Owners of medium-sized gardens want a lawn that stays short without their attention. They need a robotic lawn mower that works alone inside a buried boundary wire, returns to its station to charge, and can be left out in the rain. They will lift it by hand, hose it down, reset the cutting height and expect it to stop at once when told to.

The buyer is a maker of garden machines with its own assembly lines and tool shop. It can keep dedicated tools running for years, and its dealers will change cutters, batteries and wheels with ordinary hand tools.

The mower must fit the existing charging station. This touches two contacts under the mower's front edge, 56 mm apart and about 65 mm above the ground, and supplies 29.4 V at 2.3 A.

| Need | Target or limit |
|---|---|
| Yearly volume | 8,000 |
| Cutting width | 250 mm |
| Cutter speed | 3,000 rpm |
| Cutting height, set by hand from outside | 30 mm or lower to 50 mm or higher |
| Mowing on one charge | 3 h at 43 W average draw |
| Area swept in a 12-hour day, charging included | 2,000 m² |
| Slope | 40% |
| Uneven ground, all wheels still carrying | 25 mm height difference across the front |
| Length × width × height | at most 600 × 430 × 300 mm |
| Mass | at most 12 kg |
| Push at which an obstacle is sensed, anywhere across the front | at most 50 N |
| Cutter at rest after stop or lift | within 2 s |
| Safety standard | IEC 60335-2-107 |
| Closed case | IP45 |
| Air temperature | −10 to 50 °C |

# The design

**What the lawn asks of the drive**

I size at the 12 kg limit. A 40% slope is 21.8°, so gravity pulls back with 12 × 9.81 × 0.371 = 44 N. I allow 11 N for rolling in grass. On 150 mm wheels, 55 N × 0.075 m is 4.1 N m, or 2.05 N m for each of two driven wheels. When the mower turns on the slope, one wheel may have to give nearly all 4.1 N m.

The day's area sets the speed. At 60 rpm the wheels cover π × 0.15 × 60 = 28 m/min, which sweeps 424 m²/h at 250 mm width. Two charges fit into 12 hours, so about 2,500 m² is swept before overlap and turns.

The station's 29.4 V suits seven lithium-ion cells in series. At 25.9 V, 3 h at 43 W takes 5 Ah. A 5 Ah pack would manage that only when new and warm, so the pack has fourteen cells of 3.5 Ah, two in parallel. Its 7 Ah hold 181 Wh, of which 3 h takes 71%.

**Layout choices**

| Question | Taken | Alternatives and why they lose |
|---|---|---|
| Front support | Beam with two casters, rolling on a lengthwise pin | Casters fixed to the body: a 25 mm bump lifts a wheel, perhaps a driven one. One central caster: it flattens the grass just ahead of the cutter |
| Obstacle sensing | The same beam slides back | A floating top: it senses all round, but needs a second, sealed lid under it |
| Wheel drive | Geared motors in the axle | Ungeared motors: one of Ø50 × 76 gives 0.3 N m, a seventh of the need |
| Cutting height | Only the cutting unit moves | Raising the whole body: the axle and the front beam would both have to move, in step |
| Cutter | Rigid four-armed star | Small swinging blades: they yield to stones, but add pivots and more pieces to change |

**Two motors in one axle**

Two Ø42 planetary gearmotors, rated 2.5 N m and 5 N m at peak, lie back to back in a die-cast tube. A plate closes each end and carries the motor and its shaft seal. The tread's middle lies 1.5 mm from the gearbox face, so the weight on a wheel puts little bending on the output bearings.

The tube hangs from four M5 screws in one line, which resist twisting poorly. A hollow spigot of the chassis therefore stands in a port of the tube. At peak it takes up to 10 N m / 0.025 m = 400 N, and the motor leads rise through it. The screws tighten on steel sleeves, so the plastic isn't left to hold their tension.

The tyres are hollow EPDM with solid lugs. They stretch onto the rims, and eight keys drive each one.

**A beam that rolls, slides and doesn't jam**

The beam rolls ±6°. The caster treads are 283 mm apart, so one may stand 283 × sin 6° = 29.6 mm above the other.

The beam reaches as far out as guard and wheels. If it ended 20 mm further in on each side, they would meet an obstacle there unsensed.

A spring holds the beam forward. With 1.6 mm wire, 20.4 mm mean diameter and four active coils its rate is 1.7 N/mm. It is fitted 7.1 mm short, which gives 12 N. Climbing needs about 8 N: 4 N for the 1.1 kg of beam and casters, and about 4 N for the casters' share of the drag. The beam therefore stays forward.

A hit on the corner, 185 mm off centre, tries to cock the pin. Its two bushes are 103 mm apart, so each carries 1.8 times the push. With friction of 0.15 they eat 54% of it. The sensor trips after 2 mm, which takes (12 + 3.4) / 0.46 = 33 N at the corner. A spring fitted with 16 N would make that about 42 N, and 50 N if friction were 0.17. Two bushes inside the 45 mm snout alone would be about 33 mm apart; friction would exceed the push and the beam would jam. Hence the separate rear bearing block.

After 8 mm a foam buffer takes over, estimated to give 5 mm more under 230 N. That push at the corner bends the pin with 43 N m. The 16/10 mm tube has a section modulus of 337 mm³, so it sees 126 MPa; annealed 303 yields at 190 MPa or more. The bore passes the beam's leads.

Each caster stem drops 4 mm when the front is lifted, and a magnet on it reports this.

**Cutter, shield and height**

The star turns directly on a 0.3 N m motor. Four arms at 3,000 rpm make one cut per 2.4 mm of travel. The motor sits in a Ø60 aluminium cup that slides in a tower of the chassis, sealed by an O-ring behind a scraper lip. An M8 screw, turned from below with a 6 mm key, moves it 35 mm in 28 turns. The screw also stops the cup from turning: 0.7 N m / 0.049 m = 14 N.

A shield rides with the cutter. Its skirt ends 4 mm below the blade at every setting, and grass enters through gaps about 5 mm wide. The outer guard stays fixed, 44 mm above the lawn.

**Materials and processes at 8,000 a year**

| Pieces | Material | Process and what it asks |
|---|---|---|
| Chassis, blade shield | PP-GF30 | Injection moulding; 1° draft on most walls, one side core in the chassis |
| Shell, cover, beam, stop button | ASA, for sunlight | Injection moulding; even walls, cored bosses |
| Guard and wheel caps; rims and caster hubs | PP; PA6 | Injection moulding; shallow cap grooves that strip |
| Axle tube, end plates, hubs, motor cup | Aluminium A380 | Die casting; draft, then machining at seats, sliding faces and holes |
| Tyres, bellows | EPDM | Rubber moulding; stripped off a core |
| Star blade | Stainless 420 | Stamped, hardened to 48 HRC, ground |
| Height screw | Stainless 304 | Cold headed, rolled thread |
| Pivot pin | Stainless 303 | Turned from tube, flats milled, ground |
| Pin clamps and bearing block | Aluminium 6063-T6 | Extruded, sawn, reamed |
| Caster rods | Stainless 304 | Bent from bar |
| Battery strap | Galvanised steel | Stamped |
| Film; saddle gasket | PET; EPDM | Die-cut |
| Motor cap; seal flange; nose pad, caster tyres | PA6-GF30; acetal; TPU | Injection moulding |
| Height nut | Brass | Turned, then moulded into the motor cap |
| Stop and bump springs; charging contacts | Stainless 304 | Coiled; stamped and bent |
| Circuit boards | FR4 | Etched, soldered, varnished |

Motors, battery, bushes, seals, switch and screws are bought.

**Keeping water out, leads in**

The top closes on a 3 mm sponge cord squeezed by 30%. Screws that enter the case have O-rings, those of the axle a gasket, and a membrane lets the case breathe. The beam is allowed to get wet: it drains, its Hall boards are varnished, and its leads are potted where they leave the pin. The blade motor's leads have a loop for the 35 mm of travel.

**Assembly and service**

Build the axle and screw it under the chassis. Draw the cutting unit down into its tower with the height screw, then fit its O-ring and flange from below. Add the beam, main board and battery, then guard, shield, blade and wheels. The top goes on last.

The blade comes off with four screws. The battery needs the eight shell screws, reached from below with guard and wheels on, and two strap screws. A wheel comes off with its cap and four screws. For lifting, the chassis has a grip on each side.

**Against the brief**

| Target | Verdict |
|---|---|
| 8,000 a year | Met for moulding and die casting: at an estimated minute a shot, 8,000 take 133 h. The number of tyre moulds must be worked out from the cure time |
| Width 250 mm | Met nominally; 249.9 mm over the rounded tips |
| 3,000 rpm | Met at the motor's rating |
| Height range | Met: 25 to 60 mm at the blade's front tip |
| 3 h at 43 W | Met with a new pack at room temperature: 3 h takes 71% of its 7 Ah. That leaves room for cold or for ageing, estimated to leave 80% each. Both together are to be tested, but leave only about 4.5 Ah, a miss: the pack must grow, unless the buyer accepts less than 3 h then. The 43 W is to be tested. Charging after 3 h puts 5 Ah back |
| 2,000 m² a day | 2,500 m² calculated; loss in turns to be tested |
| 40% slope | Torque met: 2.05 of 2.5 N m, and 4.1 of the 5 N m peak on one wheel in a turn. Grip to be tested, as it needs an estimated friction coefficient of 0.6 to 0.7 |
| 25 mm unevenness | Met forward: 29.6 mm. Not sure in reverse, when the casters swing inward: 26 mm, but 0.1 mm on the height of the roll stops changes that by about 2 mm. They must allow more roll |
| Size | Met: about 535 × 380 × 266 mm, and at most 542 long or 403 wide with the casters swung forward or outward |
| Mass | Met: 10 kg |
| Charging station | Met: contacts 56 mm apart, 66 mm above the ground |
| Sensing push | To be tested, over the full width of guard and wheels: tripping after 2 mm takes about 15 N in the middle and 33 N at a corner, and more with dirty bushes. The corner reaches 50 N if friction is 0.19 instead of 0.15 |
| Cutter at rest in 2 s | The stop switch has the motor's windings shorted: estimated at 1.2 s, to be tested. Missed when only the rear is lifted, as nothing senses that until the tilt sensor trips. The axle needs a lift sensor of its own, for which its rigid mount must be reworked: the axle has to drop a little when lifted, yet still pass on the wheels' torque and keep water out |
| IEC 60335-2-107, IP45 | To be tested; the standard also asks for a tilt sensor, which is an accelerometer on the main board. Beyond 25° the controller stops the cutter |
| −10 to 50 °C | Missed for charging, which is allowed only from 0 to 45 °C. A question to the buyer: may the mower wait in its station outside these limits? Heat in the closed case and axle at 50 °C is to be tested |

These weak spots remain:

- Only the front senses a bump or a lift. The tilt sensor must allow 21.8° of slope and 1.9° for a 25 mm bump under one caster, so it is set to 25°. On level lawn it therefore trips only with the rear 374 × sin 25° = 158 mm up, and facing up a 40% slope only at 374 × sin 46.8° = 273 mm. It also stops the cutter when the mower drives across a 40% slope and its upper drive wheel meets a 25 mm bump: with the treads 275 mm apart, that adds 5.2° and makes 27°. Once the axle has its lift sensor, the limit must rise above that, as far as the standard allows.
- There is no mechanical brake, so holding on a slope uses power. Without power the mower may roll away, so the wheels need a brake that holds without power. It has to hold 44 N × 0.075 m / 2 = 1.7 N m at each wheel, which is 0.03 N m on the motor's own shaft, ahead of the 56:1 gears. Still to be worked out is which brake fits, together with the leads, into the 48 mm of tube behind each motor. It draws current while released, which must be counted in the test of the 43 W.
- A corner hit may spin the wheels before it trips the sensor. If it does on a wet lawn, the pin's bushes must stand further apart.
- The end plates, hubs and motor cup are bare aluminium with stainless screws, so their corrosion needs watching. They must be coated, unless a salt-spray test shows that they can go without.
- How freely long grass passes the shield's comb must be tried on a lawn.

The axle's lift sensor and the wheels' brake aren't in the model that follows yet, and the mower can't be released without them.

design.py (build123d, millimetres) builds the pieces and their assembly, and ends with product, the parts list, where each made piece names the folder of its shop programs. Its other words: bodies: what moves as one, the first standing still; joins: how the copies of a body hold; joints: a tree, each at 0 in the pose drawn; holds_by: the pair that keeps a setting, or hand, or load; lifted: off the floor for this move; stops: copies that meet at the end of a range; couples: gears, screws, belts and cables; followers: pushed along until they touch; rolls: how it runs on the floor; springs: their two ends; cables: drawn only; order: each copy with the way it comes from, and how far; show: about six seconds of the product at work; along: threaded on before the wire is fixed; in_place: wound, tied or threaded where it sits; yearly: how many are made in a year; spec: the ratings, loads, sizes and flows of such a product; turn: leaves its place by turning; drives: what moves each axis. Part 1 of 3:

FILE: design.py
"""Robotic lawn mower with a 250 mm star blade, two driven wheels and a rolling front beam on casters."""

import math
from functools import cache

from build123d import *


# The body is raked nose down about the rear axle. Its sizes count from that axle: x to the rear, z square to the rim.
# Outlines are corners (x, y, radius); symmetric ones list the half at y > 0, from front to rear.
RAKE, AXLE_Z = 3.5, 75
WALL, DRAFT = 3, 1

# Thread-forming screws: diameter, length, pilot, clearance hole, boss
BIG, SMALL = (4.2, 16, 3.3, 4.6, 9), (2.9, 9.5, 2.3, 3.3, 6)
SMALL_BUSH, BUSH_SEAT = (8, 10, 10, 15), 9.2  # flanged bush of the casters and the stop button: bore, outside, length, flange
BIG_RING, SMALL_RING, RING_SEAT = (5, 1), (3, 1), 0.8  # O-rings round the screws that pass through the case

# Rim, where the chassis meets the upper shell
RIM_Z, BAND_Z = 123, 105
NOSE, EAR, KNEE, TAIL = (-344, 24, 150), (-324, 140, 11), (-114, 161, 16), (67, 158, 31)
WAIST = [(-279, 95, 16), (-164, 103.5, 14)]
RIM = [NOSE, EAR, (-279, 144.5, 12), *WAIST, KNEE, TAIL]
HAND_HOLE = [(-279, 128, 1), *WAIST, (-131, 141.5, 1)]
HANDLE_POCKET = [(-280, 130.8, 2), (-129.5, 143.9, 1), (-114, 158.2, 0.8), (-286, 141, 1), (-280, 137, 3)]
TONGUE, TONGUE_Z = (2.3, 4.1), 134.9  # inside the rim's outline
GROOVE, GROOVE_Z = (1.8, 4.6), 137
GASKET_D = 3  # sponge cord, squeezed 30%

# Chassis
FLOOR_Z, FRONT_FLOOR_Z, SHELF_Z, TUB_WALL = 38, 59, 82, 3.2
TUB_FRONT = [(-339, 24, 145), (-319.5, 134.5, 7), (-286, 137.5, 7)]
TUB_FRONT_FOOT, FRONT_FOOT_R = [(-338.2, 24, 145), (-315.5, 132, 7), (-289, 134.5, 7)], 3
TUB_TOP = [(-297, 72, 20), (-277, 93, 16), (-163, 102, 16), (-112, 155.5, 14), (61.5, 152.5, 26)]
TUB_FOOT, CREASE_Z = [(-296, 71, 20), (-274, 88.5, 20), (-158, 97, 20), (-103, 137.5, 14), (58, 147, 26)], 54
ARCH_BAND = [(-100, 110, 5), (-97, 137.5, 8), (-45, 147, 30), (-20, 147, 5)]
ARCH = [(-82, 20, 0), (-78, 44, 60), (-46, SHELF_Z, 30), (120, SHELF_Z, 0), (120, 20, 0)]
REAR_BLOCK = [(-120, 76, 8), (31.5, 76, 8)]
SADDLE, SADDLE_Z = [(-29, 73, 5), (29, 73, 5)], 17
SHELL_SEAT_Z, SCREW_WELL = 120, 9.5
SHELL_SCREWS = [(-304, 105, FRONT_FLOOR_Z), (-222, 76, FLOOR_Z), (-97, 119, FLOOR_Z), (43, 74, SHELF_Z)]  # a driver reaches them with guard and wheels on
GUARD_SCREWS = [(-275, 40), (-168, 80), (-118, 92)]
VENT, VENT_D = (46, 30), 4

# Upper shell and top cover
STEP_Z, STEP = (139, 142), 4.2
CROWN = [(-450, 144.6, 0), (-265, 171.5, 2500), (-130, 184.5, 1000), (-30, 186, 200), (36, 157, 8), (110, 157, 0), (110, 60, 0), (-450, 60, 0)]
COVER = [(-406, 14, 60), (-398, 43, 14), (-370, 69, 8), (-355, 136, 22), (-277, 143.5, 13), (-277, 92.5, 17), (-165, 104, 16), (-114, 165, 18), (71, 163, 32)]
COVER_T, COVER_LIP, LIP_W, COVER_GAP = 3, 5.5, 2.2, 0.2
COVER_SCREWS = [(-318, 28, 152), (-302, 124, 154), (-200, 80, 166), (-100, 140, 173), (-85, 45, 173), (42, 100, 145)]
PLINTH, PLINTH_Z = [(-279, 55.5, 20), (-132, 55.5, 20)], 198.5
FILM, FILM_T, FILM_Z = [(-257, 13, 4), (-272, 13, 1), (-272, 48.5, 14), (-138.5, 48.5, 14)], 0.25, 197.25
ELECTRODES = (-262, 4)
DRAIN_Y, DRAIN_W = 33, 2
KEYS, KEY_HOLE = [(-165.5, 29), (-202.5, 29)], 20
LAMPS, LAMP_D = [(-195.5, -10.5), (-195.5, 10.5), (-173, 0)], 4
LAMP_COLLAR = (7, 0.8)  # a light pipe's collar lies in a recess, and the film seals over it
KEYPAD_BOARD, KEYPAD_Z, BOARD_T = (-250, -142, 46), 172.5, 1.6
KEYPAD_SCREWS = [(-225, 39), (-184, 40), (-149, 39)]

# Stop button
STOP_X, STOP_D, STOP_TOP, STOP_WAIST_Z, STOP_TRAVEL = -228, 41, 205, 200.5, 3
STOP_WELL_Z, STOP_STEM, STOP_GUIDE = 190, 7.65, (185.6, 198.5)  # the cap stops on the bush at the top of its guide
STOP_SKIRT_Z = 196  # pressed home, the skirt stays 3 above the floor of the well
STOP_LEAD_IN = (2, 16)  # length and angle of the stem's tip, which opens the O-ring
WELL_DRAIN_X, WELL_DRAIN = STOP_X - 12, (6, 4)  # from the low side of the well out through the plinth's right wall
STOP_RING, STOP_RING_BORE, STOP_RING_Z = (7.5, 1.3), 9.8, 187.8
STOP_SPRING, STOP_SPRING_Z = (1.2, 18, 2.5, 20), (STOP_WELL_Z, 202.5)  # wire, outside, active coils, free length; it pushes with 11 to 16 N
SWITCH_X, SWITCH_Y = STOP_X + 6.3, -3.5

# Blade guard
GUARD = [(-360, 25, 110), (-318, 114.5, 120), (-264, 172, 18), (-40, 192.5, 8)]  # the front flanks clear the casters while the beam is pushed back
GUARD_TOP = [(-307, 25, 60), (-296, 72, 60), (-266, 103, 18), (-40, 156, 8)]
GUARD_END = [(-90, 210, 0), (-90, 180, 20), (-78, 146, 20), (-78, 80, 10), (-55, 48, 20)]
GUARD_BEVEL, GUARD_BEVEL_Z = 5.5, (3, 12)
COMB_Z, COMB_H, COMB_PITCH, COMB_GAP = 44, 6.5, 15, 7.5  # the comb is level, 44 above the lawn
SLOTS = [((-286, 109), (-253, 161)), ((-257, 111), (-222, 166)), ((-229, 113), (-194, 169)), ((-203, 118), (-170, 171)), ((-178, 124), (-148, 172)), ((-149, 136), (-124, 175))]
SLOT_W, GUARD_HOLE_D = 9, 10
RING_R, RIB_Z, HOOD_FOOT = 137, 7, -34

# Blade shield: it rides on the cutting unit, so that its skirt ends 4 under the blade's edge at every height. Its z runs down from the end of the motor cup
SHIELD_R, SHIELD_T, SHIELD_SHOULDER_Z, SHIELD_UNDER = 131, 2.5, 15, 4
SHIELD_WINDOW, SPOKE_W, SPOKE_RIB, SHIELD_COLLAR, SHIELD_PCD, KEY_PASS = (34, 112), 26, (9, 20), (28.5, 14), 42, 12
SHIELD_COMB, SHIELD_GAP = range(110, 251, 5), (5, 9)  # degrees round the front; width and height

# Motor seats: wheels and blade share shaft end, key, seal and hub. Their z runs outward from the end of the axle tube, or of the motor cup
SHAFT_D, SHAFT_END, MOTOR_Z, MOTOR_PILOT, MOTOR_TAP = 12, 25, -10, (20, 2), 10
KEY, KEY_Z, KEY_DEPTH = (4, 4, 12), 18.2, (2.5, 1.9)  # DIN 6885 A: width, height and length; its middle; depth in the shaft and in the hub
SEAL_D, SEAL_W, NOSE_D, NOSE_Z, FLANGE_T = 22, 7, 27, 10, 3
SEAL_Z, FOUR, CROSS = NOSE_Z - SEAL_W - 0.3, (0, 90, 180, 270), (45, 135, 225, 315)
MOTOR_BOSS, SPOKE, CAST_DRAFT = 9, 6, 2.5
MOTOR_RING, MOTOR_RING_SEAT = (4, 1), (6.3, 0.8)  # O-rings that the heads of the motors' screws squeeze
HUB_D, HUB_Z, HUB_SKIRT, HUB_BOSS, HUB_PILOT, HUB_PCD = 40, (9, 28), (35, 14), (20, 11.5), (16, 2), 28

# Axle: a die-cast tube, with a gearmotor on the end plate that shuts each end
TUBE_D, TUBE_END = 64, 146
TUBE_BORE, TUBE_DRAFT, TUBE_PAD = 60, 0.8, (12, 25.5, 66)  # the bore at the ends; a pad takes the threads: width, inner face, reach
PLATE_D, PLATE_PCD, PLATE_SPIGOT, PLATE_GATE, TUBE_FLANGE = 85, 76.5, 4, 0.5, (5.5, 6.3)
CORD, CORD_GROOVE = (63, 2), (2.8, 1.5)  # O-ring in each end face of the tube
AXLE_SCREWS, AXLE_SLEEVE, AXLE_WASHER, SPOT_FACE = (-58, -32, 32, 58), (5.3, 8, 10), (5.3, 15, 1), (10, 0.4)  # the screws tighten on steel sleeves
PORT_D, PORT_BORE, SPIGOT_Z = 28, 24, 24  # a spigot of the chassis stands in the tube's port: it takes the wheels' torque and passes the motors' plugs
SADDLE_GASKET, SADDLE_GAP, SADDLE_BOSSES = (44, 136, 2), 1.6, (17.5, 40)
GEAR_D, GEAR_L, GEAR_PCD = 42, 88, 36

# Drive wheels: a wheel's z runs outward from its outer face
WHEEL_Y, WHEEL_W, WHEEL_R, LUGS, LUG_PHASE = 187, 99, AXLE_Z, 16, 41
SIDE_R, CROWN_R, DISC_R, DISC_Z, HUB_CAP_D = 58.5, 67, 51, -2.5, 42
# Blocks of the tread: middle along the axle, length, width, radius of the top, its lean; then the bars that tie them in pairs: from, to, width, radius
SIDE_LUG = (-5.5, 10, 7.5, 74.4, 4)
SIDE_ROW = [(-25.5, 13, 8.5, 74.8, 0), (-72, 13, 8.5, 74.8, 0), (-92, 10, 9, 67.5, -16)]
MIDDLE_ROW = [(-40.5, 13, 10, 74.8, 0), (-57, 13, 10, 74.8, 0)]
SIDE_BAR, MIDDLE_BAR = (-10.5, -19.5, 5.5, 70), (-46.5, -51, 7, 71)
LUG_DRAFT, LUG_DEPTH, LUG_CORNER = (5, 12), 12.5, 1  # draft of a block's ends and of its flanks
SIPE = (1.2, 1.2, 0.5)  # the groove round a block's top: margin, width, depth
SIPE_CUT = 6  # across the block's ends it runs deep, which softens the block and shortens its cure
TYRE_WALL, BEAD, BEAD_GRIP, BARREL_DRAFT = 2, 4, 0.25, 0.55  # the beads are stretched onto the rim
TYRE_KEYS, TYRE_KEY, KEY_BITE = 8, (2.2, 55), 1.5  # ribs of the rim that stand between the beads and bite into both: thickness, radius

# Cutting unit: the blade's front tip cuts at 25 to 60 mm, and is set to 40
BLADE_X, BLADE_D, BLADE_T = -195, 250, 2
BLADE_TIP, BLADE_ROOT, BLADE_BEVEL = 16, 25, 25
LOWEST_Z, HEIGHT_TRAVEL, HEIGHT_SET = -30.5, 35, 15
BLADE_Z = LOWEST_Z + HEIGHT_SET
MOTOR_D, MOTOR_L, MOTOR_PCD = 50, 76, 40
CUP_D, CUP_BORE, CUP_DRAFT, CUP_RIM = 60, 55, 0.9, 5
DOME_R, DOME_Z, TOWER_Z, CAP_LOW = 60, 56, 99, 105
CUP_L = CAP_LOW - LOWEST_Z - BLADE_T - HUB_Z[1]
CAP_D, CAP_PCD, CAP_PORT, THREE = 74, 67, 16, (60, 180, 300)
FLANGE_D, FLANGE_H, FLANGE_PCD = 74, 3.5, 84
LEAD_OFFSET, LEAD_D, LEAD_PITCH, LEAD_BOSS_Z, LEAD_HEAD_Z, LEAD_L = 49, 8, 1.25, 64, 53.2, 99
LEAD_SHANK, LEAD_HEAD, LEAD_KEY, LEAD_RELIEF, LEAD_WASHER = 10, (18, 7), (6, 4.5), (6.4, 2), (10.5, 20, 2)
LEAD_CLIP = (9.6, 1.1)  # groove to DIN 471
NUT_D, NUT_L, NUT_DROP, NUT_NECK, NUT_GROOVE = 13, 14, 17, (11, 20.5), (11, 6, 8)

# Battery and main board; each lifts out past the other. Places on the board count from MAIN_X
BATTERY, BATTERY_X, BATTERY_Z = (70, 132, 40), -93, 45
STRAP, STRAP_R, STRAP_SPAN, STRAP_PAD, PAD_T, PAD_Y = (160, 20, 3), 4, 144, (20, 20, 2), 3, 46
STRAP_Z = BATTERY_Z + BATTERY[2] + 2
MAIN_BOARD, MAIN_X, MAIN_Z, MAIN_HOLE = (-70, 42, 98), 13, 99, PORT_BORE
MAIN_SCREWS = [(-63, 0, FLOOR_Z), (36, 0, SHELF_Z), *((x, y, SHELF_Z) for x in (-26, 29) for y in (-91, 91))]
SOCKETS = {"battery": (0, -89), "thermistor": (-16, -91), "charge": (-58, -89), "blade": (-62, -43), "blade hall": (-63, -15), "left wheel": (29, -45), "right wheel": (29, 45),
           "keypad": (0, 90), "left lift": (-63, 12), "right lift": (-63, 23), "bump": (-63, 34), "left coil": (-63, 58), "right coil": (-63, 70)}
KEYPAD_SOCKETS = {"main": (-149, 0), "rain": (-243, 22)}
HALL_BOARD, HALL_SPAN = (26, 17), 18

# Pivot of the beam
PIVOT_Z, ROLL, BUMP = 80, 6, 8
PIN_D, PIN_BORE, PIN_X = 16, 10, (-434, -264)
PIN_LEADS, PIN_LEAD_PCD, PIN_PLUG = (2.4, 3, 2.4, 2, 3, 2), 6.2, 12
FLAT = 1  # depth of the flats for the set screws
ROCKER_X, BUFFER, PIN_SEAL = -322, (17, 26, 12), (15.5, 24, 2.5)  # the buffer gives 5 more than the bump's travel, under 230 N
SNOUT_D, SNOUT_X, PIVOT_BUSH = 24, (-379, ROCKER_X - 12), (16, 18, 12, 24)
CLAMP_L, CLAMP_FOOT, CLAMP_BODY, CLAMP_Z, CLAMP_HOLES, CLAMP_SINK = 24, 45, 26, (-12, -6, 15), (6, 18), 19
BUMP_SPRING, BUMP_HALL = (1.6, 22, 4, 32.6), (-312, 34, 73)
CUFF_D, CUFF_X, BELLOWS_X, BELLOWS_T = 42, (-391, -346), (-402, -339), 1.5
FOLD_D, FOLD_X, FOLD_PITCH, FOLDS = (44, 55), -378, 7, 5

# Front beam
BEAM_BACK = -405
BEAM = [(-452.5, 13, 60), (-447, 33, 7), (-435, 45, 10), (-426, 95, 200), (-404, 186, 9), (-348, 191.5, 12), (-377, 112, 120), (-384, 52, 5), (BEAM_BACK, 36, 14)]
BEAM_Z, SPLIT_Z, SEAM = 47, 102, 0.5
LID_AT, LID_SLOPE, LID_BEVEL, LID_SINK = (-408, 124.5), 6, (4, 5), 2.5
LID_WING = [(-445, 42, 0), (-372, 108, 0), (-340, 108, 0), (-340, 210, 0), (-445, 210, 0)]
CHIN, CHIN_Z = [(-447, 35.5, 6), (-408, 35.5, 6)], 20
CHIN_POCKET = (-438.6, -400, 21)
CHIN_SLOPE = [(-460, 110, 0), (-460, 78, 0), (-442, 44, 20), (-440, 5, 0), (-340, 5, 0), (-340, 110, 0)]
POD, POD_D, POD_Z, COIL = (-417, 51), 20, 24, (13, 22)
LID_SCREWS = [(-407, 80), (-383, 150)]
PAD, PAD_Z, PAD_PROUD = 29, (65, 98), 3
CONTACT_Y, CONTACT_W, CONTACT_T, CONTACT_X, CONTACT_TOP, CONTACT_R, CONTACT_SCREW = 28, 6.5, 2, (-447.5, -441.5, -420), 34, (2, 6), -426
CONTACT_NUT, DRAIN_HOLE = (5, 6), (-415, 3)
CELL_DRAINS = [(-435, 0), (-424, 0), (-412, 0), *((x, y) for x in (-405, -396) for y in (-145, 145))]  # one in each cell that the ribs shut off

# Casters: a wheel's z runs outward from its outer face
STEM, STEM_TOP, STEM_SEATS, STEM_DROP = (-400, 133), 104, (44, 86), 4
ROD_D, ROD_BEND = 7.94, 10  # 5/16 inch bar, which drops freely in the 8 mm bushes
THRUST_BALL, AXLE_THRUST, CROSS_PIN = 6, (8.4, 16, 1.6), (2.5, 12)
CASTER_R, CASTER_W, CASTER_X, CASTER_Y, ROD_Y, ROD_KNEES = 42.5, 43, -374, 163, 101, (36, 16)
CASTER_Z = (CASTER_R - AXLE_Z - CASTER_X * math.sin(math.radians(RAKE))) / math.cos(math.radians(RAKE))
CASTER_CAP_D, CASTER_GAP, CASTER_SEATS, CROWN_LEAN = 42, 1.2, (-9, -35), 24
TREADS, TREAD_GROOVE, TREAD_PHASE = 12, (2.6, 23, 1.5), 9  # grooves on each shoulder: width, reach from the side, depth
CASTER_HUB_R, CASTER_SKIN = (34.2, 37.4), 2  # the hub's barrel at its ends and its crown, and the tread's skin on its face
CAP_BEAD, CAP_FINGER, CAP_SLIT = (0.65, 1.6, 2), 5, (2, 6)  # a bead's height, lead-in and top; width of the four fingers that carry one; width and length of their slits
LIFT_HALL = (STEM[0], 115, 94)

BODY = Pos(0, 0, AXLE_Z) * Rot(0, -RAKE, 0)
UP = (Align.CENTER, Align.CENTER, Align.MIN)
CUT, KEEP = Mode.SUBTRACT, Mode.INTERSECT


def tan(degrees):
    return math.tan(math.radians(degrees))


def polar(d, angles):
    return [(d / 2 * math.cos(math.radians(a)), d / 2 * math.sin(math.radians(a))) for a in angles]


def flipped(points):
    return [(x, -y, *rest) for x, y, *rest in points]


def both(half):
    """A half outline, or a list of places, with its mirror image across y = 0."""
    return [*half, *flipped(half)[::-1]]


def by_height(half):
    """Places (x, y, z) and their mirror images, in groups of one height."""
    return [(z, both([p for p in half if p[2] == z])) for z in sorted({p[2] for p in half})]


def oblong(x0, x1, y0, y1, r=0):
    return [(x0, y0, r), (x1, y0, r), (x1, y1, r), (x0, y1, r)]


def plan(corners, z=0, inset=0):
    """A sketch of lines and tangent arcs at height z, inset from its corners."""
    if sum(a[0] * b[1] - a[1] * b[0] for a, b in zip(corners, corners[1:] + corners[:1])) < 0:
        corners = corners[::-1]
    points, arcs, edges = [Vector(x, y, z) for x, y, _ in corners], [], []
    for k, (point, (_, _, r)) in enumerate(zip(points, corners)):
        a, b = (point - points[k - 1]).normalized(), (points[(k + 1) % len(points)] - point).normalized()
        corner = point + Vector(-a.Y - b.Y, a.X + b.X) * (inset / (1 + a.dot(b)))
        r = r and max(r - inset * math.copysign(1, a.cross(b).Z), 0.5)
        leg = r * tan(a.get_angle(b) / 2)
        arcs.append((corner - a * leg, a, corner + b * leg, r))
    for k, (start, way, end, r) in enumerate(arcs):
        edges.append(Edge.make_line(arcs[k - 1][2], start))
        if r:
            edges.append(Edge.make_tangent_arc(start, way, end))
    return Face(Wire(edges))


def drafted(corners, root, tip, inset=0, draft=DRAFT, mode=Mode.ADD, on=Plane.XY):
    """Extrudes an outline from height root to height tip, narrowing by the draft."""
    loft([on * plan(corners, root, inset), on * plan(corners, tip, inset + abs(tip - root) * tan(draft))], ruled=True, mode=mode)


def wall_ring(corners, root, tip, outer, inner, draft=DRAFT):
    """A wall that follows an outline between two insets, thinner at its tip."""
    with BuildPart() as ring:
        drafted(corners, root, tip, outer, draft)
        drafted(corners, root, tip, inner, -draft, CUT)
    return ring.part


def across(corners, inset=0, mode=Mode.ADD, y=(-250, 250)):
    """Extrudes a side outline (x, z, radius) across the machine."""
    extrude(Plane.XZ.offset(-y[0]) * plan(corners, 0, inset), y[1] - y[0], dir=(0, 1, 0), mode=mode)


def pegs(places, d, root, tip, mode=Mode.ADD, draft=DRAFT, on=Plane.XY):
    """Round bosses or cored holes, d across at the tip."""
    length, way = abs(tip - root), Rot(0 if tip > root else 180, 0, 0)
    with Locations(*[on.location * Pos(x, y, root) * way for x, y, *_ in places]):
        if draft:
            Cone(d / 2 + length * tan(draft), d / 2, length, align=UP, mode=mode)
        else:
            Cylinder(d / 2, length, align=UP, mode=mode)


def holes(places, d, z0, z1, on=Plane.XY):
    pegs(places, d, z0, z1, CUT, 0, on)


def pilots(places, screw, mouth, floor):
    """Cored pilot holes for thread-forming screws."""
    pegs(places, screw[2] - 2 * abs(floor - mouth) * tan(0.55), mouth, floor, CUT, 0.55)


def seats(places, d, mouth, depth):
    """Cored seats for pressed-in parts, 0.09 tight on a short land at the floor and drafted above it."""
    holes(places, d - 0.09, mouth, mouth + depth)
    pegs(places, d - 0.09, mouth, mouth + depth - math.copysign(2.8, depth), CUT, 0.6)


def pillars(places, screw, face, tip):
    """Screw bosses that stand on the wall whose outer face is given; long ones are cored from that face."""
    _, length, _, _, boss = screw
    way = math.copysign(1, tip - face)
    pegs(places, boss, face + way, tip, draft=0.75)
    if abs(tip - face) > length + 16:
        pilots(places, screw, tip, tip - way * length)
        pegs(places, boss - 3, face, tip - way * (length + 2), CUT, 0.75)
    else:
        pilots(places, screw, tip, face + way * 2.5)


def screw_wells(places, face, seat):
    """Deep wells that bring a screw's head close under the boss that it draws down."""
    pegs(places, SCREW_WELL + 5, face + 1, seat)
    pegs(places, SCREW_WELL, face, seat - WALL, CUT)
    holes(places, BIG[3], seat - WALL, seat)


def ring_seats(places, o_ring, face):
    holes(places, o_ring[0] + 2 * o_ring[1] + 0.35, face - RING_SEAT, face)


def turned(profile, mode=Mode.ADD):
    """Revolves a profile (r, z) or (r, z, radius) about z."""
    revolve(Plane.XZ * plan([(*p, 0)[:3] for p in profile]), Axis.Z, mode=mode)


def radial(angle, z):
    """A plane whose normal points outward from the z axis."""
    return Plane(Rot(0, 0, angle) * Pos(0, 0, z) * Rot(0, 90, 0))


PIVOT = Plane((0, 0, PIVOT_Z), x_dir=(0, 1, 0), z_dir=(1, 0, 0))
CENTRE, TOWER, LEAD = [(0, 0)], [(BLADE_X, 0)], [(BLADE_X + LEAD_OFFSET, 0)]
FLANGE_SCREWS = [(BLADE_X + x, y) for x, y in polar(FLANGE_PCD, THREE)]
STRAP_SCREWS = both([(BATTERY_X, STRAP_SPAN / 2)])
AXLE_SEAT, AXLE_HOLES = TUBE_D / 2 - SPOT_FACE[1] + AXLE_SLEEVE[2], [(0, y) for y in AXLE_SCREWS]
BUFFER_X = ROCKER_X + CLAMP_L / 2 + BUMP
CLAMP_X, BLOCK_X = PIN_X[0] + CLAMP_L / 2, BUFFER_X + BUFFER[2] + CLAMP_L / 2
CLAMP_SCREWS, BLOCK_SCREWS = (both([(x + s * CLAMP_HOLES[0], CLAMP_HOLES[1]) for s in (-1, 1)]) for x in (CLAMP_X, BLOCK_X))


def hall_screws(x, y, _):
    return [(x - HALL_SPAN / 2, y), (x + HALL_SPAN / 2, y)]


# ---------------------------------------------------------------- body


@cache
def tub(wall):
    """The chassis below its rim band: the outside, or with a wall the room in it."""
    top = BAND_Z + 1 + wall
    with BuildPart() as front:
        loft([plan(both(TUB_FRONT), top, wall), plan(both(TUB_FRONT_FOOT), FRONT_FLOOR_Z + wall, wall)], ruled=True)
        if not wall:
            fillet(front.edges().group_by(Axis.Z)[0], FRONT_FOOT_R)
    with BuildPart() as part:
        loft([plan(both(TUB_TOP), top, wall), plan(both(TUB_FOOT), CREASE_Z, wall), plan(both(TUB_FOOT), FLOOR_Z + wall, wall + 0.3)], ruled=True)
        drafted(both(ARCH_BAND), top, FLOOR_Z + wall, wall)
        across(ARCH, -wall, CUT)
        drafted(both(REAR_BLOCK), top, FLOOR_Z + wall, wall, 1.5)
        add(front.part)
    return part.part


@cache
def make_chassis():
    floor, front_floor, dome = FLOOR_Z + TUB_WALL, FRONT_FLOOR_Z + TUB_WALL, DOME_Z + TUB_WALL
    with BuildPart() as chassis:
        # rim band with a carrying handle on each side, the tub under it and the sealing tongue on it
        drafted(both([NOSE, EAR, KNEE, TAIL]), RIM_Z, BAND_Z)
        for hole, pocket in ((HAND_HOLE, HANDLE_POCKET), (flipped(HAND_HOLE), flipped(HANDLE_POCKET))):
            drafted(hole, RIM_Z, BAND_Z, draft=-DRAFT, mode=CUT)
            drafted(pocket, BAND_Z, RIM_Z - WALL, mode=CUT)
        add(tub(0))
        drafted(both(RIM), RIM_Z, TONGUE_Z, TONGUE[0])
        drafted(both(RIM), TONGUE_Z, BAND_Z + TUB_WALL, TONGUE[1] - 0.2, 0.75, CUT)
        add(tub(TUB_WALL), mode=CUT)
        # dome and tower that guide the cutting unit
        pegs(TOWER, 2 * (DOME_R + TUB_WALL), FLOOR_Z + 1, dome, draft=3)
        pegs(TOWER, 2 * DOME_R, FLOOR_Z, DOME_Z, CUT, 3)
        pegs(TOWER, CUP_D + 2 * TUB_WALL, DOME_Z + 1, TOWER_Z, draft=0.5)
        pegs(TOWER, CUP_D + 11, DOME_Z + 1, dome + 3)
        with BuildPart():
            for angle in (35, 90, 145, 215, 270, 325):
                drafted(oblong(CUP_D / 2 + 1.5, DOME_R, -1.2, 1.2), dome - 1, dome + 16, on=Plane(Pos(BLADE_X, 0) * Rot(0, 0, angle)))
        pegs(TOWER, CUP_D + 0.3, DOME_Z, TOWER_Z, CUT, 0.5)
        holes(TOWER, CUP_D + 4.2, DOME_Z, DOME_Z + 3.2)  # O-ring 59.5 x 2.5
        pegs(FLANGE_SCREWS, SMALL[4], DOME_Z + 1, DOME_Z + 10)
        pilots(FLANGE_SCREWS, SMALL, DOME_Z, DOME_Z + 7.5)
        pegs(LEAD, LEAD_SHANK + 7, DOME_Z + 1, LEAD_BOSS_Z)
        holes(LEAD, LEAD_SHANK + 0.3, DOME_Z, LEAD_BOSS_Z)
        holes(LEAD, LEAD_SHANK + 2.4, DOME_Z, DOME_Z + 2)  # O-ring 10 x 1.5
        # saddle for the axle tube
        add(wall_ring(both(SADDLE), FLOOR_Z + 1, SADDLE_Z, 0, WALL + 0.4))
        with BuildPart():
            for places, d in zip((AXLE_HOLES, CENTRE), SADDLE_BOSSES):
                pegs(places, d, FLOOR_Z + 1, SADDLE_Z)
            holes(CENTRE, TUBE_D + 2 * SADDLE_GAP, -TUBE_END, TUBE_END, Plane.XZ)
        with BuildPart(mode=CUT):
            pegs(CENTRE, SADDLE_BOSSES[1] - 2 * TUB_WALL, floor, SADDLE_Z)
            holes(CENTRE, TUBE_D + 2 * (SADDLE_GAP + WALL), -TUBE_END, TUBE_END, Plane.XZ)
        holes(CENTRE, TUBE_D, -TUBE_END, TUBE_END, Plane.XZ)
        pegs(CENTRE, PORT_D - 0.4, TUBE_D / 2 + SADDLE_GAP + 1, SPIGOT_Z, draft=0.6)
        pegs(CENTRE, PORT_BORE, floor, SPIGOT_Z, CUT, 0.6)
        pegs(AXLE_HOLES, AXLE_WASHER[1] + 1, floor - 1, AXLE_SEAT)
        pegs(AXLE_HOLES, AXLE_SLEEVE[1] + 0.2, AXLE_SEAT, TUBE_D / 2, CUT, 0.6)
        # snout for the beam's pin, and the collar for the bellows
        wall = TUB_FRONT[0][0] + 2
        pegs(CENTRE, CUFF_D, wall, CUFF_X[1], on=PIVOT)
        pegs(CENTRE, CUFF_D - 5, CUFF_X[1], wall - 1.3, CUT, on=PIVOT)
        pegs(CENTRE, SNOUT_D, wall, SNOUT_X[0], on=PIVOT)
        pegs(CENTRE, PIVOT_BUSH[3], wall, SNOUT_X[1], draft=0, on=PIVOT)
        holes(CENTRE, PIVOT_BUSH[1] - 0.03, *SNOUT_X, PIVOT)
        # ribs that stop the rocker in roll, and the ribbed bosses of the pin's rear bearing
        edge, back = CLAMP_FOOT / 2 - 1.5, BUFFER_X + 2
        rest = PIVOT_Z + CLAMP_Z[0] / math.cos(math.radians(ROLL)) - edge * tan(ROLL)
        with BuildPart():
            for y0, y1 in ((edge - 3, edge), (-edge, 3 - edge)):
                drafted(oblong(SNOUT_X[1] - 1, back + 1, y0, y1), rest, front_floor - 1, draft=-DRAFT)
            for y in (-CLAMP_HOLES[1], CLAMP_HOLES[1]):
                drafted(oblong(BLOCK_X - 17, BLOCK_X + 15, y - 1.2, y + 1.2), floor - 1, PIVOT_Z + CLAMP_Z[0] - 4, draft=0.75)
            drafted(oblong(BLOCK_X + CLAMP_HOLES[0] - 1.2, BLOCK_X + CLAMP_HOLES[0] + 1.2, -CLAMP_FOOT / 2 - 8, CLAMP_FOOT / 2 + 8), floor - 1, PIVOT_Z + CLAMP_Z[0] - 6, draft=0.75)
        pillars(BLOCK_SCREWS, BIG, FLOOR_Z, PIVOT_Z + CLAMP_Z[0])
        # battery cradle
        with BuildPart():
            for y in (-38, 38):
                drafted(oblong(BATTERY_X - BATTERY[0] / 2 - 2, BATTERY_X + BATTERY[0] / 2 + 2, y - 1.2, y + 1.2), floor - 1, BATTERY_Z)
                for x in (BATTERY_X - BATTERY[0] / 2 - 8.3, BATTERY_X + BATTERY[0] / 2 + 0.3):
                    drafted(oblong(x, x + 8, y - 1.4, y + 1.4), floor - 1, BATTERY_Z + 18)
            for y in (-BATTERY[1] / 2 - 2.9, BATTERY[1] / 2 + 0.3):
                drafted(oblong(BATTERY_X - 14, BATTERY_X + 14, y, y + 2.6), floor - 1, BATTERY_Z + 18)
        # screw wells and bosses
        for face, places in by_height(SHELL_SCREWS):
            screw_wells(places, face, SHELL_SEAT_Z)
        ring_seats(both(SHELL_SCREWS), BIG_RING, SHELL_SEAT_Z)
        for x, y, face in MAIN_SCREWS:
            pillars([(MAIN_X + x, y)], SMALL, face, MAIN_Z)
        pillars(STRAP_SCREWS, BIG, FLOOR_Z, STRAP_Z)
        pillars(hall_screws(*BUMP_HALL), SMALL, FRONT_FLOOR_Z, BUMP_HALL[2])
        pegs(both(GUARD_SCREWS), BIG[4], FLOOR_Z + 1, FLOOR_Z + BIG[1] + 1)
        pilots(both(GUARD_SCREWS), BIG, FLOOR_Z, FLOOR_Z + BIG[1] - 1.5)
        holes([VENT], VENT_D, SHELF_Z, SHELF_Z + TUB_WALL)
    return chassis.part


def make_gasket():
    path = plan(both(RIM), 0, sum(GROOVE) / 2).outer_wire()
    with BuildPart() as gasket:
        with BuildSketch(Plane(path @ 0, z_dir=path % 0)):
            Circle(GASKET_D / 2)
        sweep(path=path)
    return gasket.part


KEYPAD_ROOF = FILM_Z + FILM_T - WALL


def well_drain(reach):
    """The way for the water in the stop button's well, from under its skirt out to y = reach."""
    (w, h), z = WELL_DRAIN, STOP_WELL_Z - 0.3
    with BuildPart() as way_out:
        drafted(oblong(WELL_DRAIN_X - w / 2, WELL_DRAIN_X + w / 2, z, z + h, 1), -STOP_D / 4, -reach, draft=-DRAFT, on=Plane.XZ)
    return way_out.part


@cache
def make_shell():
    roof, under = COVER_T + COVER_GAP, KEYPAD_ROOF
    with BuildPart() as room:
        loft([plan(both(RIM), z, inset) for z, inset in ((RIM_Z, 6.6), (STEP_Z[1], STEP + WALL), (PLINTH_Z, STEP + WALL + 2))], ruled=True)
        across(CROWN, roof + WALL, KEEP)
        drafted(both(PLINTH), STEP_Z[1], under, WALL - 1.5, 1.5)
    with BuildPart() as shell:
        # stepped wall, roof and keypad plinth
        loft([plan(both(RIM), z, inset) for z, inset in ((RIM_Z, 0), (STEP_Z[0], 0.4), (STEP_Z[1], STEP), (PLINTH_Z, STEP + 2))], ruled=True)
        across(CROWN, roof, KEEP)
        drafted(both(PLINTH), STEP_Z[1], PLINTH_Z, -1.5, 1.5)
        fillet(shell.edges().group_by(Axis.Z)[-1], 1.2)
        add(room.part, mode=CUT)
        add(wall_ring(both(RIM), RIM_Z, GROOVE_Z, *GROOVE, 0.75), mode=CUT)
        # bosses for the chassis screws and sockets for the cover's bosses
        with BuildPart():
            pegs(both(SHELL_SCREWS), BIG[4], PLINTH_Z, SHELL_SEAT_Z, draft=0.75)
            for z, places in by_height(COVER_SCREWS):
                pegs(places, SMALL[4] + 5.5, z + 16, z - 2.5)
            across(CROWN, roof + WALL / 2, KEEP)
        pilots(both(SHELL_SCREWS), BIG, SHELL_SEAT_Z, SHELL_SEAT_Z + BIG[1] - 1.5)
        pegs(both(SHELL_SCREWS), BIG[4] - 3.5, PLINTH_Z, SHELL_SEAT_Z + BIG[1] + 1, CUT, 0.75)
        with BuildPart(mode=CUT):
            for z, places in by_height(COVER_SCREWS):
                pegs(places, SMALL[4] + 1, z + 16, z)
                pegs(places, SMALL[3], z, z - 2.5, draft=0)
        for z, places in by_height(COVER_SCREWS):
            ring_seats(places, SMALL_RING, z)
        # keypad face: recess for the film, its drains, the rain sensor's tongue, keys and lamps
        drafted(both(FILM), FILM_Z, PLINTH_Z, -0.2, -10, CUT)
        with Locations(*[(x, y, FILM_Z) for x, y in both([(PLINTH[0][0] + 4, DRAIN_Y), (PLINTH[1][0] - 4, DRAIN_Y)])]):
            Box(14, DRAIN_W, WALL, align=UP, mode=CUT)
        holes(both([ELECTRODES]), 3.2, under, PLINTH_Z)
        ring_seats(both([ELECTRODES]), SMALL_RING, PLINTH_Z)
        holes(both(KEYS), KEY_HOLE, under, FILM_Z)
        holes(LAMPS, LAMP_D + 0.2, under, FILM_Z)
        holes(LAMPS, LAMP_COLLAR[0] + 0.3, FILM_Z - LAMP_COLLAR[1], FILM_Z)
        pillars(both(KEYPAD_SCREWS), SMALL, FILM_Z, KEYPAD_Z + BOARD_T)
        # well, drain and guide of the stop button
        stop, half = [(STOP_X, 0)], WELL_DRAIN[0] / 2 + 3.2
        pegs(stop, STOP_D + 6, under + 1, STOP_WELL_Z - 2.5, draft=2)
        drafted(oblong(WELL_DRAIN_X - half, WELL_DRAIN_X + half, STOP_D / 4 - 2.5, PLINTH[0][1] - 1), under + 1, STOP_WELL_Z - 3.2)
        pegs(stop, STOP_D + 1, PLINTH_Z, STOP_WELL_Z, CUT, 2)
        add(well_drain(PLINTH[0][1] + WALL), mode=CUT)
        for end in STOP_GUIDE:
            pegs(stop, SMALL_BUSH[3], STOP_WELL_Z - 1, end)
        seats(stop, SMALL_BUSH[1], STOP_GUIDE[1], -BUSH_SEAT)
        holes(stop, STOP_RING_BORE, STOP_RING_Z, STOP_GUIDE[1])
        holes(stop, STOP_STEM + 0.5, *STOP_GUIDE)
    return shell.part


@cache
def make_cover():
    low, high = STEP_Z[0], PLINTH_Z
    with BuildPart() as recess:
        drafted(both(COVER), low, high, LIP_W)
        across(CROWN, COVER_T, KEEP)
    with BuildPart() as cover:
        drafted(both(COVER), low, high)
        across(CROWN, 0, KEEP)
        top = cover.faces().filter_by(lambda f: f.normal_at().Z > 0.5)
        chamfer([e for e in top.edges() if abs(e.tangent_at(0.5).Y) < 0.9999 or e.length < PLINTH[0][1] * 3 or e.center().X > COVER[-1][0] - 3], 1.2)
        across(CROWN, COVER_LIP, CUT)
        add(recess.part, mode=CUT)
        with BuildPart():  # screw bosses
            for z, places in by_height(COVER_SCREWS):
                pegs(places, SMALL[4], z + 16, z)
            across(CROWN, COVER_T / 2, KEEP)
        for z, places in by_height(COVER_SCREWS):
            pilots(places, SMALL, z, z + 8)
        drafted(both(PLINTH), STEP_Z[1], high, -2, 1.5, CUT)
    return cover.part


FILM_HOLES = [(STOP_X, 0, STOP_D + 2), *((x, y, LAMP_D + 0.4) for x, y in LAMPS)]


def make_film():
    with BuildPart() as film:
        with BuildSketch():
            add(plan(both(FILM)))
            for x, y, d in FILM_HOLES:
                with Locations((x, y)):
                    Circle(d / 2, mode=CUT)
        extrude(amount=FILM_T)
    return film.part


def make_stop_cap():
    r, under, (lead, angle) = STOP_D / 2, STOP_SPRING_Z[1], STOP_LEAD_IN
    with BuildPart() as cap:
        turned([(0, STOP_TOP + 0.3), (9, STOP_TOP + 0.3, 60), (r - 0.15, STOP_TOP - 0.4, 3.8), (r, STOP_WAIST_Z), (r - 1, STOP_SKIRT_Z), (r - 2.4, STOP_SKIRT_Z), (r - 2.6, under - 0.4, 1.5),
                (9, under), (0, under)])
        pegs(CENTRE, STOP_STEM, under, STOP_GUIDE[0] + lead, draft=0.5)
        pegs(CENTRE, STOP_STEM - 2 * lead * tan(angle), STOP_GUIDE[0] + lead, STOP_GUIDE[0], draft=angle)
        pilots(CENTRE, SMALL, STOP_GUIDE[0], under)
    return cap.part


LEVEL = Plane(BODY.inverse())  # the lawn, seen from the raked body


@cache
def hood(wall):
    """The guard before its rear is cut open: the outside, or with a wall the room in it."""
    foot, bevel = HOOD_FOOT, GUARD_BEVEL_Z
    with BuildPart() as part:
        loft([plan(both(GUARD), foot, wall - 1.5), plan(both(GUARD), bevel[0] - wall * 0.3, wall), plan(both(GUARD), bevel[1] - wall * 0.8, GUARD_BEVEL + wall * 0.7),
              plan(both(GUARD_TOP), FLOOR_Z - wall, wall * 0.3)], ruled=True)
    return part.part


def bar(a, b, width, r=0):
    """Corners of a strip from a to b."""
    side = (Vector(b) - Vector(a)).normalized().cross(Vector(0, 0, width / 2))
    return [(x + s * side.X, y + s * side.Y, r) for (x, y), s in ((a, 1), (b, 1), (b, -1), (a, -1))]


@cache
def make_guard():
    root = COMB_Z + COMB_H
    edge = plan(both(GUARD), 0, 1).outer_wire()
    with BuildPart() as guard:
        add(hood(0))
        add(hood(WALL), mode=CUT)
        split(bisect_by=LEVEL.offset(COMB_Z))
        drafted(both([*GUARD_END[::-1], (0, 210, 0)]), FLOOR_Z + 1, HOOD_FOOT, draft=2.5, mode=CUT)
        # comb
        count = round(edge.length / COMB_PITCH)
        gaps = []
        for k in range(count):
            p, way = edge.position_at(k / count), edge.tangent_at(k / count)
            if p.Y > COMB_GAP and p.X < GUARD_END[0][0] - COMB_GAP:
                z = LEVEL.offset(root).origin.Z - (p.X - LEVEL.offset(root).origin.X) * tan(RAKE)
                tilt = -way.X * tan(RAKE) * COMB_GAP / 2
                corners = [(-COMB_GAP / 2 - 0.7, -9, 0), (COMB_GAP / 2 + 0.7, -9, 0), (COMB_GAP / 2 - 0.3, tilt, 1.2), (0.3 - COMB_GAP / 2, -tilt, 1.2)]
                on = Plane((p.X, p.Y, z), x_dir=way, z_dir=way.cross(Vector(0, 0, 1)))
                gaps.append(Solid.extrude(on * plan(corners, -5), on.z_dir * 10))
        add(gaps + [gap.mirror(Plane.XZ) for gap in gaps], mode=CUT)
        with BuildPart(mode=CUT):
            for a, b in SLOTS:
                for slot in (bar(a, b, SLOT_W, 1), flipped(bar(a, b, SLOT_W, 1))):
                    drafted(slot, FLOOR_Z + 1, GUARD_BEVEL_Z[0] + 4, -0.5, 2)
        pegs(both(SHELL_SCREWS[:3]), GUARD_HOLE_D, FLOOR_Z, GUARD_BEVEL_Z[0] + 4, CUT, 2)  # ways for a screwdriver
        with BuildPart():  # a ring under the slots, and from it outward a rib along each side of them
            for a, b in SLOTS:
                left, _, _, right = corners = bar(a, b, SLOT_W + 2.4)
                for rib in (bar(left[:2], corners[1][:2], 2.4), bar(right[:2], corners[2][:2], 2.4)):
                    drafted(rib, FLOOR_Z, RIB_Z, draft=0.6)
                    drafted(flipped(rib), FLOOR_Z, RIB_Z, draft=0.6)
            pegs(TOWER, 2 * RING_R + 1.6, FLOOR_Z, RIB_Z - 1)
            pegs(TOWER, 2 * RING_R - 1.6, FLOOR_Z, RIB_Z - 1, CUT, -DRAFT)
            add(hood(WALL / 2), mode=KEEP)
        holes(TOWER, 2 * DOME_R + 4, FLOOR_Z - WALL, FLOOR_Z)
        holes(both(GUARD_SCREWS), BIG[3], FLOOR_Z - WALL, FLOOR_Z)
    return guard.part


SHIELD_SCREWS, SKIRT_Z = polar(SHIELD_PCD, FOUR), HUB_Z[1] + BLADE_T + SHIELD_UNDER


def shield_dish(wall):
    """The shield's upper face and the outside of its skirt, or with a wall the faces under them."""
    return [(0, FLANGE_T + wall), (CUP_D / 2 + 1, FLANGE_T + wall, 6), (SHIELD_R - wall, SHIELD_SHOULDER_Z + wall, 6 - wall), (SHIELD_R + 1 - 0.9 * wall, SKIRT_Z)]


@cache
def make_shield():
    """Clippings fall out through its windows; the grass comes in through a comb whose gaps pass no finger."""
    (rib_y, rib_z), (collar_r, collar_z), (gap, high) = SPOKE_RIB, SHIELD_COLLAR, SHIELD_GAP
    with BuildPart() as shield:
        turned(shield_dish(0) + shield_dish(SHIELD_T)[::-1])
        with BuildSketch() as windows:
            Circle(SHIELD_WINDOW[1])
            Circle(SHIELD_WINDOW[0], mode=CUT)
            with PolarLocations(0, 2, angular_range=180):
                Rectangle(2 * SHIELD_R, SPOKE_W, mode=CUT)
            fillet(windows.vertices(), 6)
        extrude(amount=SKIRT_Z, mode=CUT)
        with BuildPart():
            pegs(CENTRE, 2 * collar_r + 2, FLANGE_T, collar_z)
            pegs(CENTRE, 2 * collar_r - 2, FLANGE_T, collar_z, CUT, -DRAFT)
            for angle in FOUR:
                for y in (-rib_y, rib_y):
                    drafted(oblong(HUB_D / 2 + 1.5, SHIELD_R, y - 1.1, y + 1.1), FLANGE_T, rib_z, on=Plane(Rot(0, 0, angle)))
            turned([*shield_dish(SHIELD_T / 2), (0, SKIRT_Z)], KEEP)
        with BuildPart(mode=CUT):
            for angle in SHIELD_COMB:
                drafted(oblong(SHIELD_R - 5, SHIELD_R + 5, -gap / 2 - 0.3, gap / 2 + 0.3), SKIRT_Z, SKIRT_Z - high, draft=3, on=Plane(Rot(0, 0, angle)))
        holes(CENTRE, NOSE_D + 0.3, 0, rib_z)
        holes(SHIELD_SCREWS, M4_CLEAR, 0, rib_z)
        holes(MOTOR_SCREWS, 8.6, 0, rib_z)  # round the heads of the motor's screws
        holes([(LEAD_OFFSET, 0)], KEY_PASS, 0, rib_z)  # for the height key
    return shield.part


# ---------------------------------------------------------------- front beam and casters


@cache
def beam_hull(wall):
    """The beam's lower half with chin and coil pods: the outside, or with a wall the room in it."""
    with BuildPart() as part:
        drafted(both(BEAM), SPLIT_Z, BEAM_Z + wall, wall)
        drafted(both(CHIN), BEAM_Z + 2 * WALL, CHIN_Z + wall, wall)
        across(CHIN_SLOPE, wall, KEEP)
        x0, x1, y = CHIN_POCKET
        drafted(oblong(x0 - 5 * wall, x1, -y - wall, y + wall, 2), CHIN_Z, BEAM_Z + wall, mode=CUT)
        pegs(both([POD]), POD_D - 2 * wall, BEAM_Z + 2 * WALL, POD_Z + wall, draft=2)
        if not wall:
            fillet(part.edges().filter_by(GeomType.CIRCLE).filter_by_position(Axis.Z, POD_Z - 0.1, POD_Z + 0.1), WALL)
    return part.part

@cache
def make_beam_shell():
    with BuildPart() as shell:
        add(beam_hull(0))
        add(beam_hull(WALL), mode=CUT)
        add(wall_ring(both(BEAM), SPLIT_Z, SPLIT_Z + 2.5, 1.7, WALL))
        # collar for the bellows, seat of the bump spring and way for the pin
        pegs(CENTRE, CUFF_D, BEAM_BACK - 1.5, CUFF_X[0], on=PIVOT)
        pegs(CENTRE, CUFF_D - 5, CUFF_X[0], BEAM_BACK - 0.5, CUT, on=PIVOT)
        holes(CENTRE, PIN_D + 0.6, BEAM_BACK - WALL - 1, BEAM_BACK, PIVOT)
        with BuildPart():  # ribs that tie the clamp's bosses and the caster towers to the walls
            (_, row), (x, y), top = CLAMP_HOLES, STEM, PIVOT_Z + CLAMP_Z[0] - 3
            for a, b, tip in (((BEAM[0][0], row), (BEAM_BACK, row), top), ((x - 30, y), (x + 40, y), PIVOT_Z), ((x, y), (x, y + 60), PIVOT_Z - 2)):
                for rib in (bar(a, b, 2), flipped(bar(a, b, 2))):
                    drafted(rib, BEAM_Z + 1, tip, draft=0.6)
            for x, y in CLAMP_SCREWS[:2]:
                drafted(bar((x, -y), (x, y), 2), BEAM_Z + 1, top - 1, draft=0.6)
            add(beam_hull(WALL / 2), mode=KEEP)
        # bosses and drains
        pillars(CLAMP_SCREWS, BIG, BEAM_Z, PIVOT_Z + CLAMP_Z[0])
        pillars(both(hall_screws(*LIFT_HALL)), SMALL, BEAM_Z, LIFT_HALL[2])
        screw_wells(both(LID_SCREWS), BEAM_Z, SPLIT_Z)
        pegs(both([(CONTACT_SCREW, CONTACT_Y)]), CONTACT_NUT[0] + 4.5, CHIN_Z + 1, CHIN_Z + CONTACT_NUT[1])
        holes(both([(CONTACT_SCREW, CONTACT_Y)]), CONTACT_NUT[0] + 0.2, CHIN_Z, CHIN_Z + CONTACT_NUT[1])
        holes(both([(DRAIN_HOLE[0], CONTACT_Y)]), DRAIN_HOLE[1], CHIN_Z, CHIN_Z + WALL)
        holes(CELL_DRAINS, DRAIN_HOLE[1], BEAM_Z, BEAM_Z + WALL)
        # towers of the caster stems
        pegs(both([STEM]), SMALL_BUSH[3], BEAM_Z + 1, STEM_SEATS[1])
        pegs(both([STEM]), SMALL_BUSH[3] + 1, BEAM_Z + 1, STEM_SEATS[0])
        pegs(both([STEM]), ROD_D + 0.8, STEM_SEATS[0], STEM_SEATS[1], CUT, 0.6)
        for seat, way in zip(STEM_SEATS, (1, -1)):
            seats(both([STEM]), SMALL_BUSH[1], seat, way * BUSH_SEAT)
    return shell.part


LID_TOP = Plane(Pos(LID_AT[0], 0, LID_AT[1]) * Rot(0, -LID_SLOPE, 0) * Pos(-LID_AT[0], 0, 0))


def lid_wings(wall):
    """What lies under the lid's raised ends and its sunk middle, less a wall."""
    with BuildPart() as part:
        for wing in (LID_WING, flipped(LID_WING)):
            drafted(wing, -12 - wall, 1 - wall, wall * 0.4 - 9.5, 45, on=LID_TOP)
        if wall:
            drafted(oblong(-470, -330, -200, 200), -LID_SINK - wall, -40, draft=0, on=LID_TOP)
    return part.part


@cache
def make_beam_lid():
    with BuildPart() as room:
        loft([plan(both(BEAM), SPLIT_Z, WALL), *(Pos(0, 0, z) * (LID_TOP * plan(both(BEAM), 0, inset)) for z, inset in ((-6.8, WALL + 0.6), (-5, WALL + 1.9), (-WALL, WALL + 2.8)))], ruled=True)
        add(lid_wings(WALL), mode=KEEP)
    with BuildPart() as lid:
        for sink in (0, LID_SINK):
            with BuildPart() as level:
                drafted(both(BEAM), SPLIT_Z + SEAM, LID_AT[1] + 10, draft=1.5)
                split(bisect_by=LID_TOP.offset(-sink), keep=Keep.BOTTOM)
                top = level.faces().sort_by(Axis((0, 0, 0), LID_TOP.z_dir))[-1]
                chamfer(top.edges(), *LID_BEVEL, reference=top)
                if not sink:
                    add(lid_wings(0), mode=KEEP)
        add(room.part, mode=CUT)
        drafted(both(BEAM), SPLIT_Z, SPLIT_Z + 3, 1.5, mode=CUT)
        with BuildPart():  # screw bosses, and seats for the balls that the caster stems turn on
            pegs(both(LID_SCREWS), BIG[4], LID_AT[1] + 10, SPLIT_Z)
            pegs(both([STEM]), THRUST_BALL + 4.5, LID_AT[1] + 10, STEM_TOP + 1)
            split(bisect_by=LID_TOP.offset(-WALL / 2), keep=Keep.BOTTOM)
            add(lid_wings(WALL / 2), mode=KEEP)
        for x, y, z, sink in ((*LID_SCREWS[0], SPLIT_Z, LID_SINK), (*LID_SCREWS[1], SPLIT_Z, 0), (*STEM, STEM_TOP + 1, 0)):
            pilots(both([(x, y)]), BIG, z, LID_AT[1] + (x - LID_AT[0]) * tan(LID_SLOPE) - sink - 2.2)
        seat, middle = THRUST_BALL - 0.09, STEM_TOP + THRUST_BALL / 2
        holes(both([STEM]), seat, STEM_TOP, middle + 0.7)
        pegs(both([STEM]), seat - 4, middle + 0.7, middle + 3.5, CUT, 35.5)
    return lid.part


def make_nose_pad():
    with BuildPart() as pad:
        drafted(both(BEAM), SPLIT_Z, BEAM_Z, -PAD_PROUD)
        add(beam_hull(0), mode=CUT)
        drafted(oblong(-PAD, PAD, PAD_Z[0] - PIVOT_Z, PAD_Z[1] - PIVOT_Z, 3), BEAM[1][0] + 3, BEAM[0][0] - 5, draft=5, mode=KEEP, on=PIVOT)
        face = pad.faces().filter_by(lambda f: f.normal_at().X < -0.8)
        fillet([e for e in face.edges() if sum(e in f.edges() for f in face) == 1], PAD_PROUD / 2)
    return pad.part


def make_bellows():
    (valley, crest), cuff, t = (d / 2 for d in FOLD_D), CUFF_D / 2, BELLOWS_T
    folds = [p for k in range(FOLDS) for p in ((valley, FOLD_X + (k - 0.5) * FOLD_PITCH), (crest, FOLD_X + k * FOLD_PITCH))]
    line = [(cuff + t, BELLOWS_X[0]), (cuff + t, CUFF_X[0] + 1), (crest - 2, CUFF_X[0] + 5), *folds, (cuff + t, CUFF_X[1]), (cuff + t, BELLOWS_X[1])]
    outside = [(r + 0.5 * (r > valley + 1), x, 0.8) for r, x in line[1:-1]]
    inside = [(r - (t if r < valley + 1 else t + 0.7), x, 0.4) for r, x in line[1:-1]]
    with BuildPart() as bellows:
        turned([line[0], *outside, line[-1], (cuff, BELLOWS_X[1]), *inside[::-1], (cuff, BELLOWS_X[0])])
    return bellows.part


def make_contact():
    (front, hook, tail), (r_top, r_foot), t = CONTACT_X, CONTACT_R, CONTACT_T
    strip = [(hook, CONTACT_TOP, 0), (front, CONTACT_TOP, r_top + t), (front, CHIN_Z - t, r_foot + t), (tail, CHIN_Z - t, 0), (tail, CHIN_Z, 0),
             (front + t, CHIN_Z, r_foot), (front + t, CONTACT_TOP - t, r_top), (hook, CONTACT_TOP - t, 0)]
    with BuildPart() as contact:
        across(strip, y=(-CONTACT_W / 2, CONTACT_W / 2))
    return contact.part


def rod_path(side):
    """Corners of a caster rod from the top of its stem; side is -1 on the left."""
    trail, inward, axle = CASTER_X - STEM[0], side * (ROD_Y - STEM[1]), side * (CASTER_Y - 4 - STEM[1])
    return [(0, 0, STEM_TOP), (0, 0, ROD_KNEES[0]), (0, inward, ROD_KNEES[1]), (trail, inward, CASTER_Z), (trail, axle, CASTER_Z)]


CROSS_PIN_Z = CASTER_SEATS[1] - 1.2 - AXLE_THRUST[2] - CROSS_PIN[0] / 2


def cross_pin_seat(side):
    """Where the pin that backs a caster wheel passes through its rod, square to the plane of the last bend."""
    knee, corner, _ = (Vector(p) for p in rod_path(side)[2:])
    return Plane((corner.X, side * (CASTER_Y + CROSS_PIN_Z - STEM[1]), CASTER_Z), x_dir=(0, side, 0), z_dir=(corner - knee).cross(Vector(0, 1, 0)))


def make_caster_rod(side):
    with BuildPart() as rod:
        with BuildLine() as path:
            FilletPolyline(*rod_path(side), radius=ROD_BEND)
        with BuildSketch(Plane.XY.offset(STEM_TOP)):
            Circle(ROD_D / 2)
        sweep(path=path.wire())
        chamfer([e for f in rod.faces().filter_by(GeomType.PLANE) for e in f.edges()], 0.5)
        holes(CENTRE, CROSS_PIN[0], -ROD_D, ROD_D, cross_pin_seat(side))
    return rod.part


def cap_recess(r, floor):
    """The floor of a recess and the groove that a cap's bead snaps into."""
    return [(0, floor), (r + 0.85, floor), (r + 0.85, floor + 2.05), (r, floor + 2.9)]


def crowned(shoulder, top, lean, corner, skin=0):
    """Corners of a caster's round crown, from the outer side to the inner."""
    apex = shoulder + (CASTER_W / 2 - skin) * tan(lean)
    return [(shoulder, -skin, corner), (apex, -CASTER_W / 2, (apex - top) / (1 / math.cos(math.radians(lean)) - 1)), (shoulder, skin - CASTER_W, corner)]


CASTER_BARREL = crowned(*CASTER_HUB_R, CROWN_LEAN / 2, 0, CASTER_SKIN)


@cache
def make_caster_hub():
    r, cap, (outer, inner), t, face = CASTER_HUB_R[0], CASTER_CAP_D / 2, CASTER_SEATS, 2.5, -CASTER_SKIN
    with BuildPart() as hub:
        turned([*cap_recess(cap, outer), (cap + 0.1, face - 0.6), (cap + 0.6, face), *CASTER_BARREL, (r - 1.3, CASTER_SKIN - CASTER_W), (r - 1.8, face - t, 0.8),
                (cap + 3.2, face - t, 0.8), (cap + 3, outer - t, 1.5), (8, outer - t, 0.8), (7.5, inner), (0, inner)])
        for angle in range(0, 360, 60):
            drafted(oblong(6, r - 0.5, -0.9, 0.9), outer - t + 1, outer - 14, on=Plane(Rot(0, 0, angle)))
            drafted(oblong(cap + 1.6, r - 1.2, -1.1, 1.1), face - 1, outer - t + 1, on=Plane(Rot(0, 0, angle)))
        pegs(CENTRE, ROD_D + 0.8, inner, outer, CUT)
        seats(CENTRE, SMALL_BUSH[1], inner, BUSH_SEAT)
        seats(CENTRE, SMALL_BUSH[1], outer, -BUSH_SEAT)
    return hub.part


def make_caster_tyre():
    """Moulded over the hub's crown and face, so that the wheel's side is one skin from the shoulder to the cap."""
    (width, reach, depth), shoulder, edge, back = TREAD_GROOVE, CASTER_R - 5.5, CASTER_CAP_D / 2 + CASTER_GAP, CASTER_HUB_R[0] - 0.5
    with BuildPart() as tyre:
        turned([(edge, -CASTER_SKIN), (edge + 0.1, 0, 0.5), *crowned(shoulder, CASTER_R, CROWN_LEAN, 2.5), (back + 0.1, -CASTER_W), (back, CASTER_SKIN - CASTER_W), *CASTER_BARREL[::-1]])
        with BuildPart(mode=CUT):  # tread grooves, staggered on the two shoulders; they overlap on the crown
            for z, turn in ((-reach / 2 - 1, 90 / TREADS), (reach / 2 + 1 - CASTER_W, -90 / TREADS)):
                with Locations((0, 0, z)):
                    with PolarLocations(CASTER_R - 2, TREADS, turn):
                        Box(10, width, reach - 2)
            turned([(0, 0), *crowned(shoulder - depth, CASTER_R - depth, CROWN_LEAN, 0), (0, -CASTER_W)], CUT)
    return tyre.part


def cap_slits(d, depth, mode=CUT):
    """The slits that free a cap's fingers from its skirt."""
    r, near, (wide, long) = d / 2, CAP_FINGER / 2, CAP_SLIT
    for angle in CROSS:
        for y0, y1 in ((near, near + wide), (-near - wide, -near)):
            drafted(oblong(r - 4, r + 1.5, y0, y1), -depth, long - depth, draft=3, mode=mode, on=Plane(Rot(0, 0, angle)))


def push_cap(d, top, depth):
    """A cap whose skirt stands in a recess. Four fingers snap into its groove, and their 45 degree backs let it be prised out."""
    r, (out, lead, crest) = d / 2, CAP_BEAD
    bead = [(r - 0.4, -depth, 0), (r + out, lead - depth, 0), (r + out, crest - depth, 0), (r + out - 1.2, crest + 1.2 - depth, 0)]
    arc = math.degrees((CAP_FINGER + CAP_SLIT[0]) / r)
    with BuildPart() as cap:
        turned([(0, top), (r - 0.25, top, 1.2), (r - 0.15, lead - depth), (r - 0.4, -depth), (r - 1.5, -depth), (r - 1.7, top - 2, 0.6), (0, top - 2)])
        for angle in CROSS:
            revolve(Rot(0, 0, angle - arc / 2) * (Plane.XZ * plan(bead)), Axis.Z, arc)
        cap_slits(d, depth)
    return cap.part


def make_caster_cap():
    return push_cap(CASTER_CAP_D, 0, -CASTER_SEATS[0])
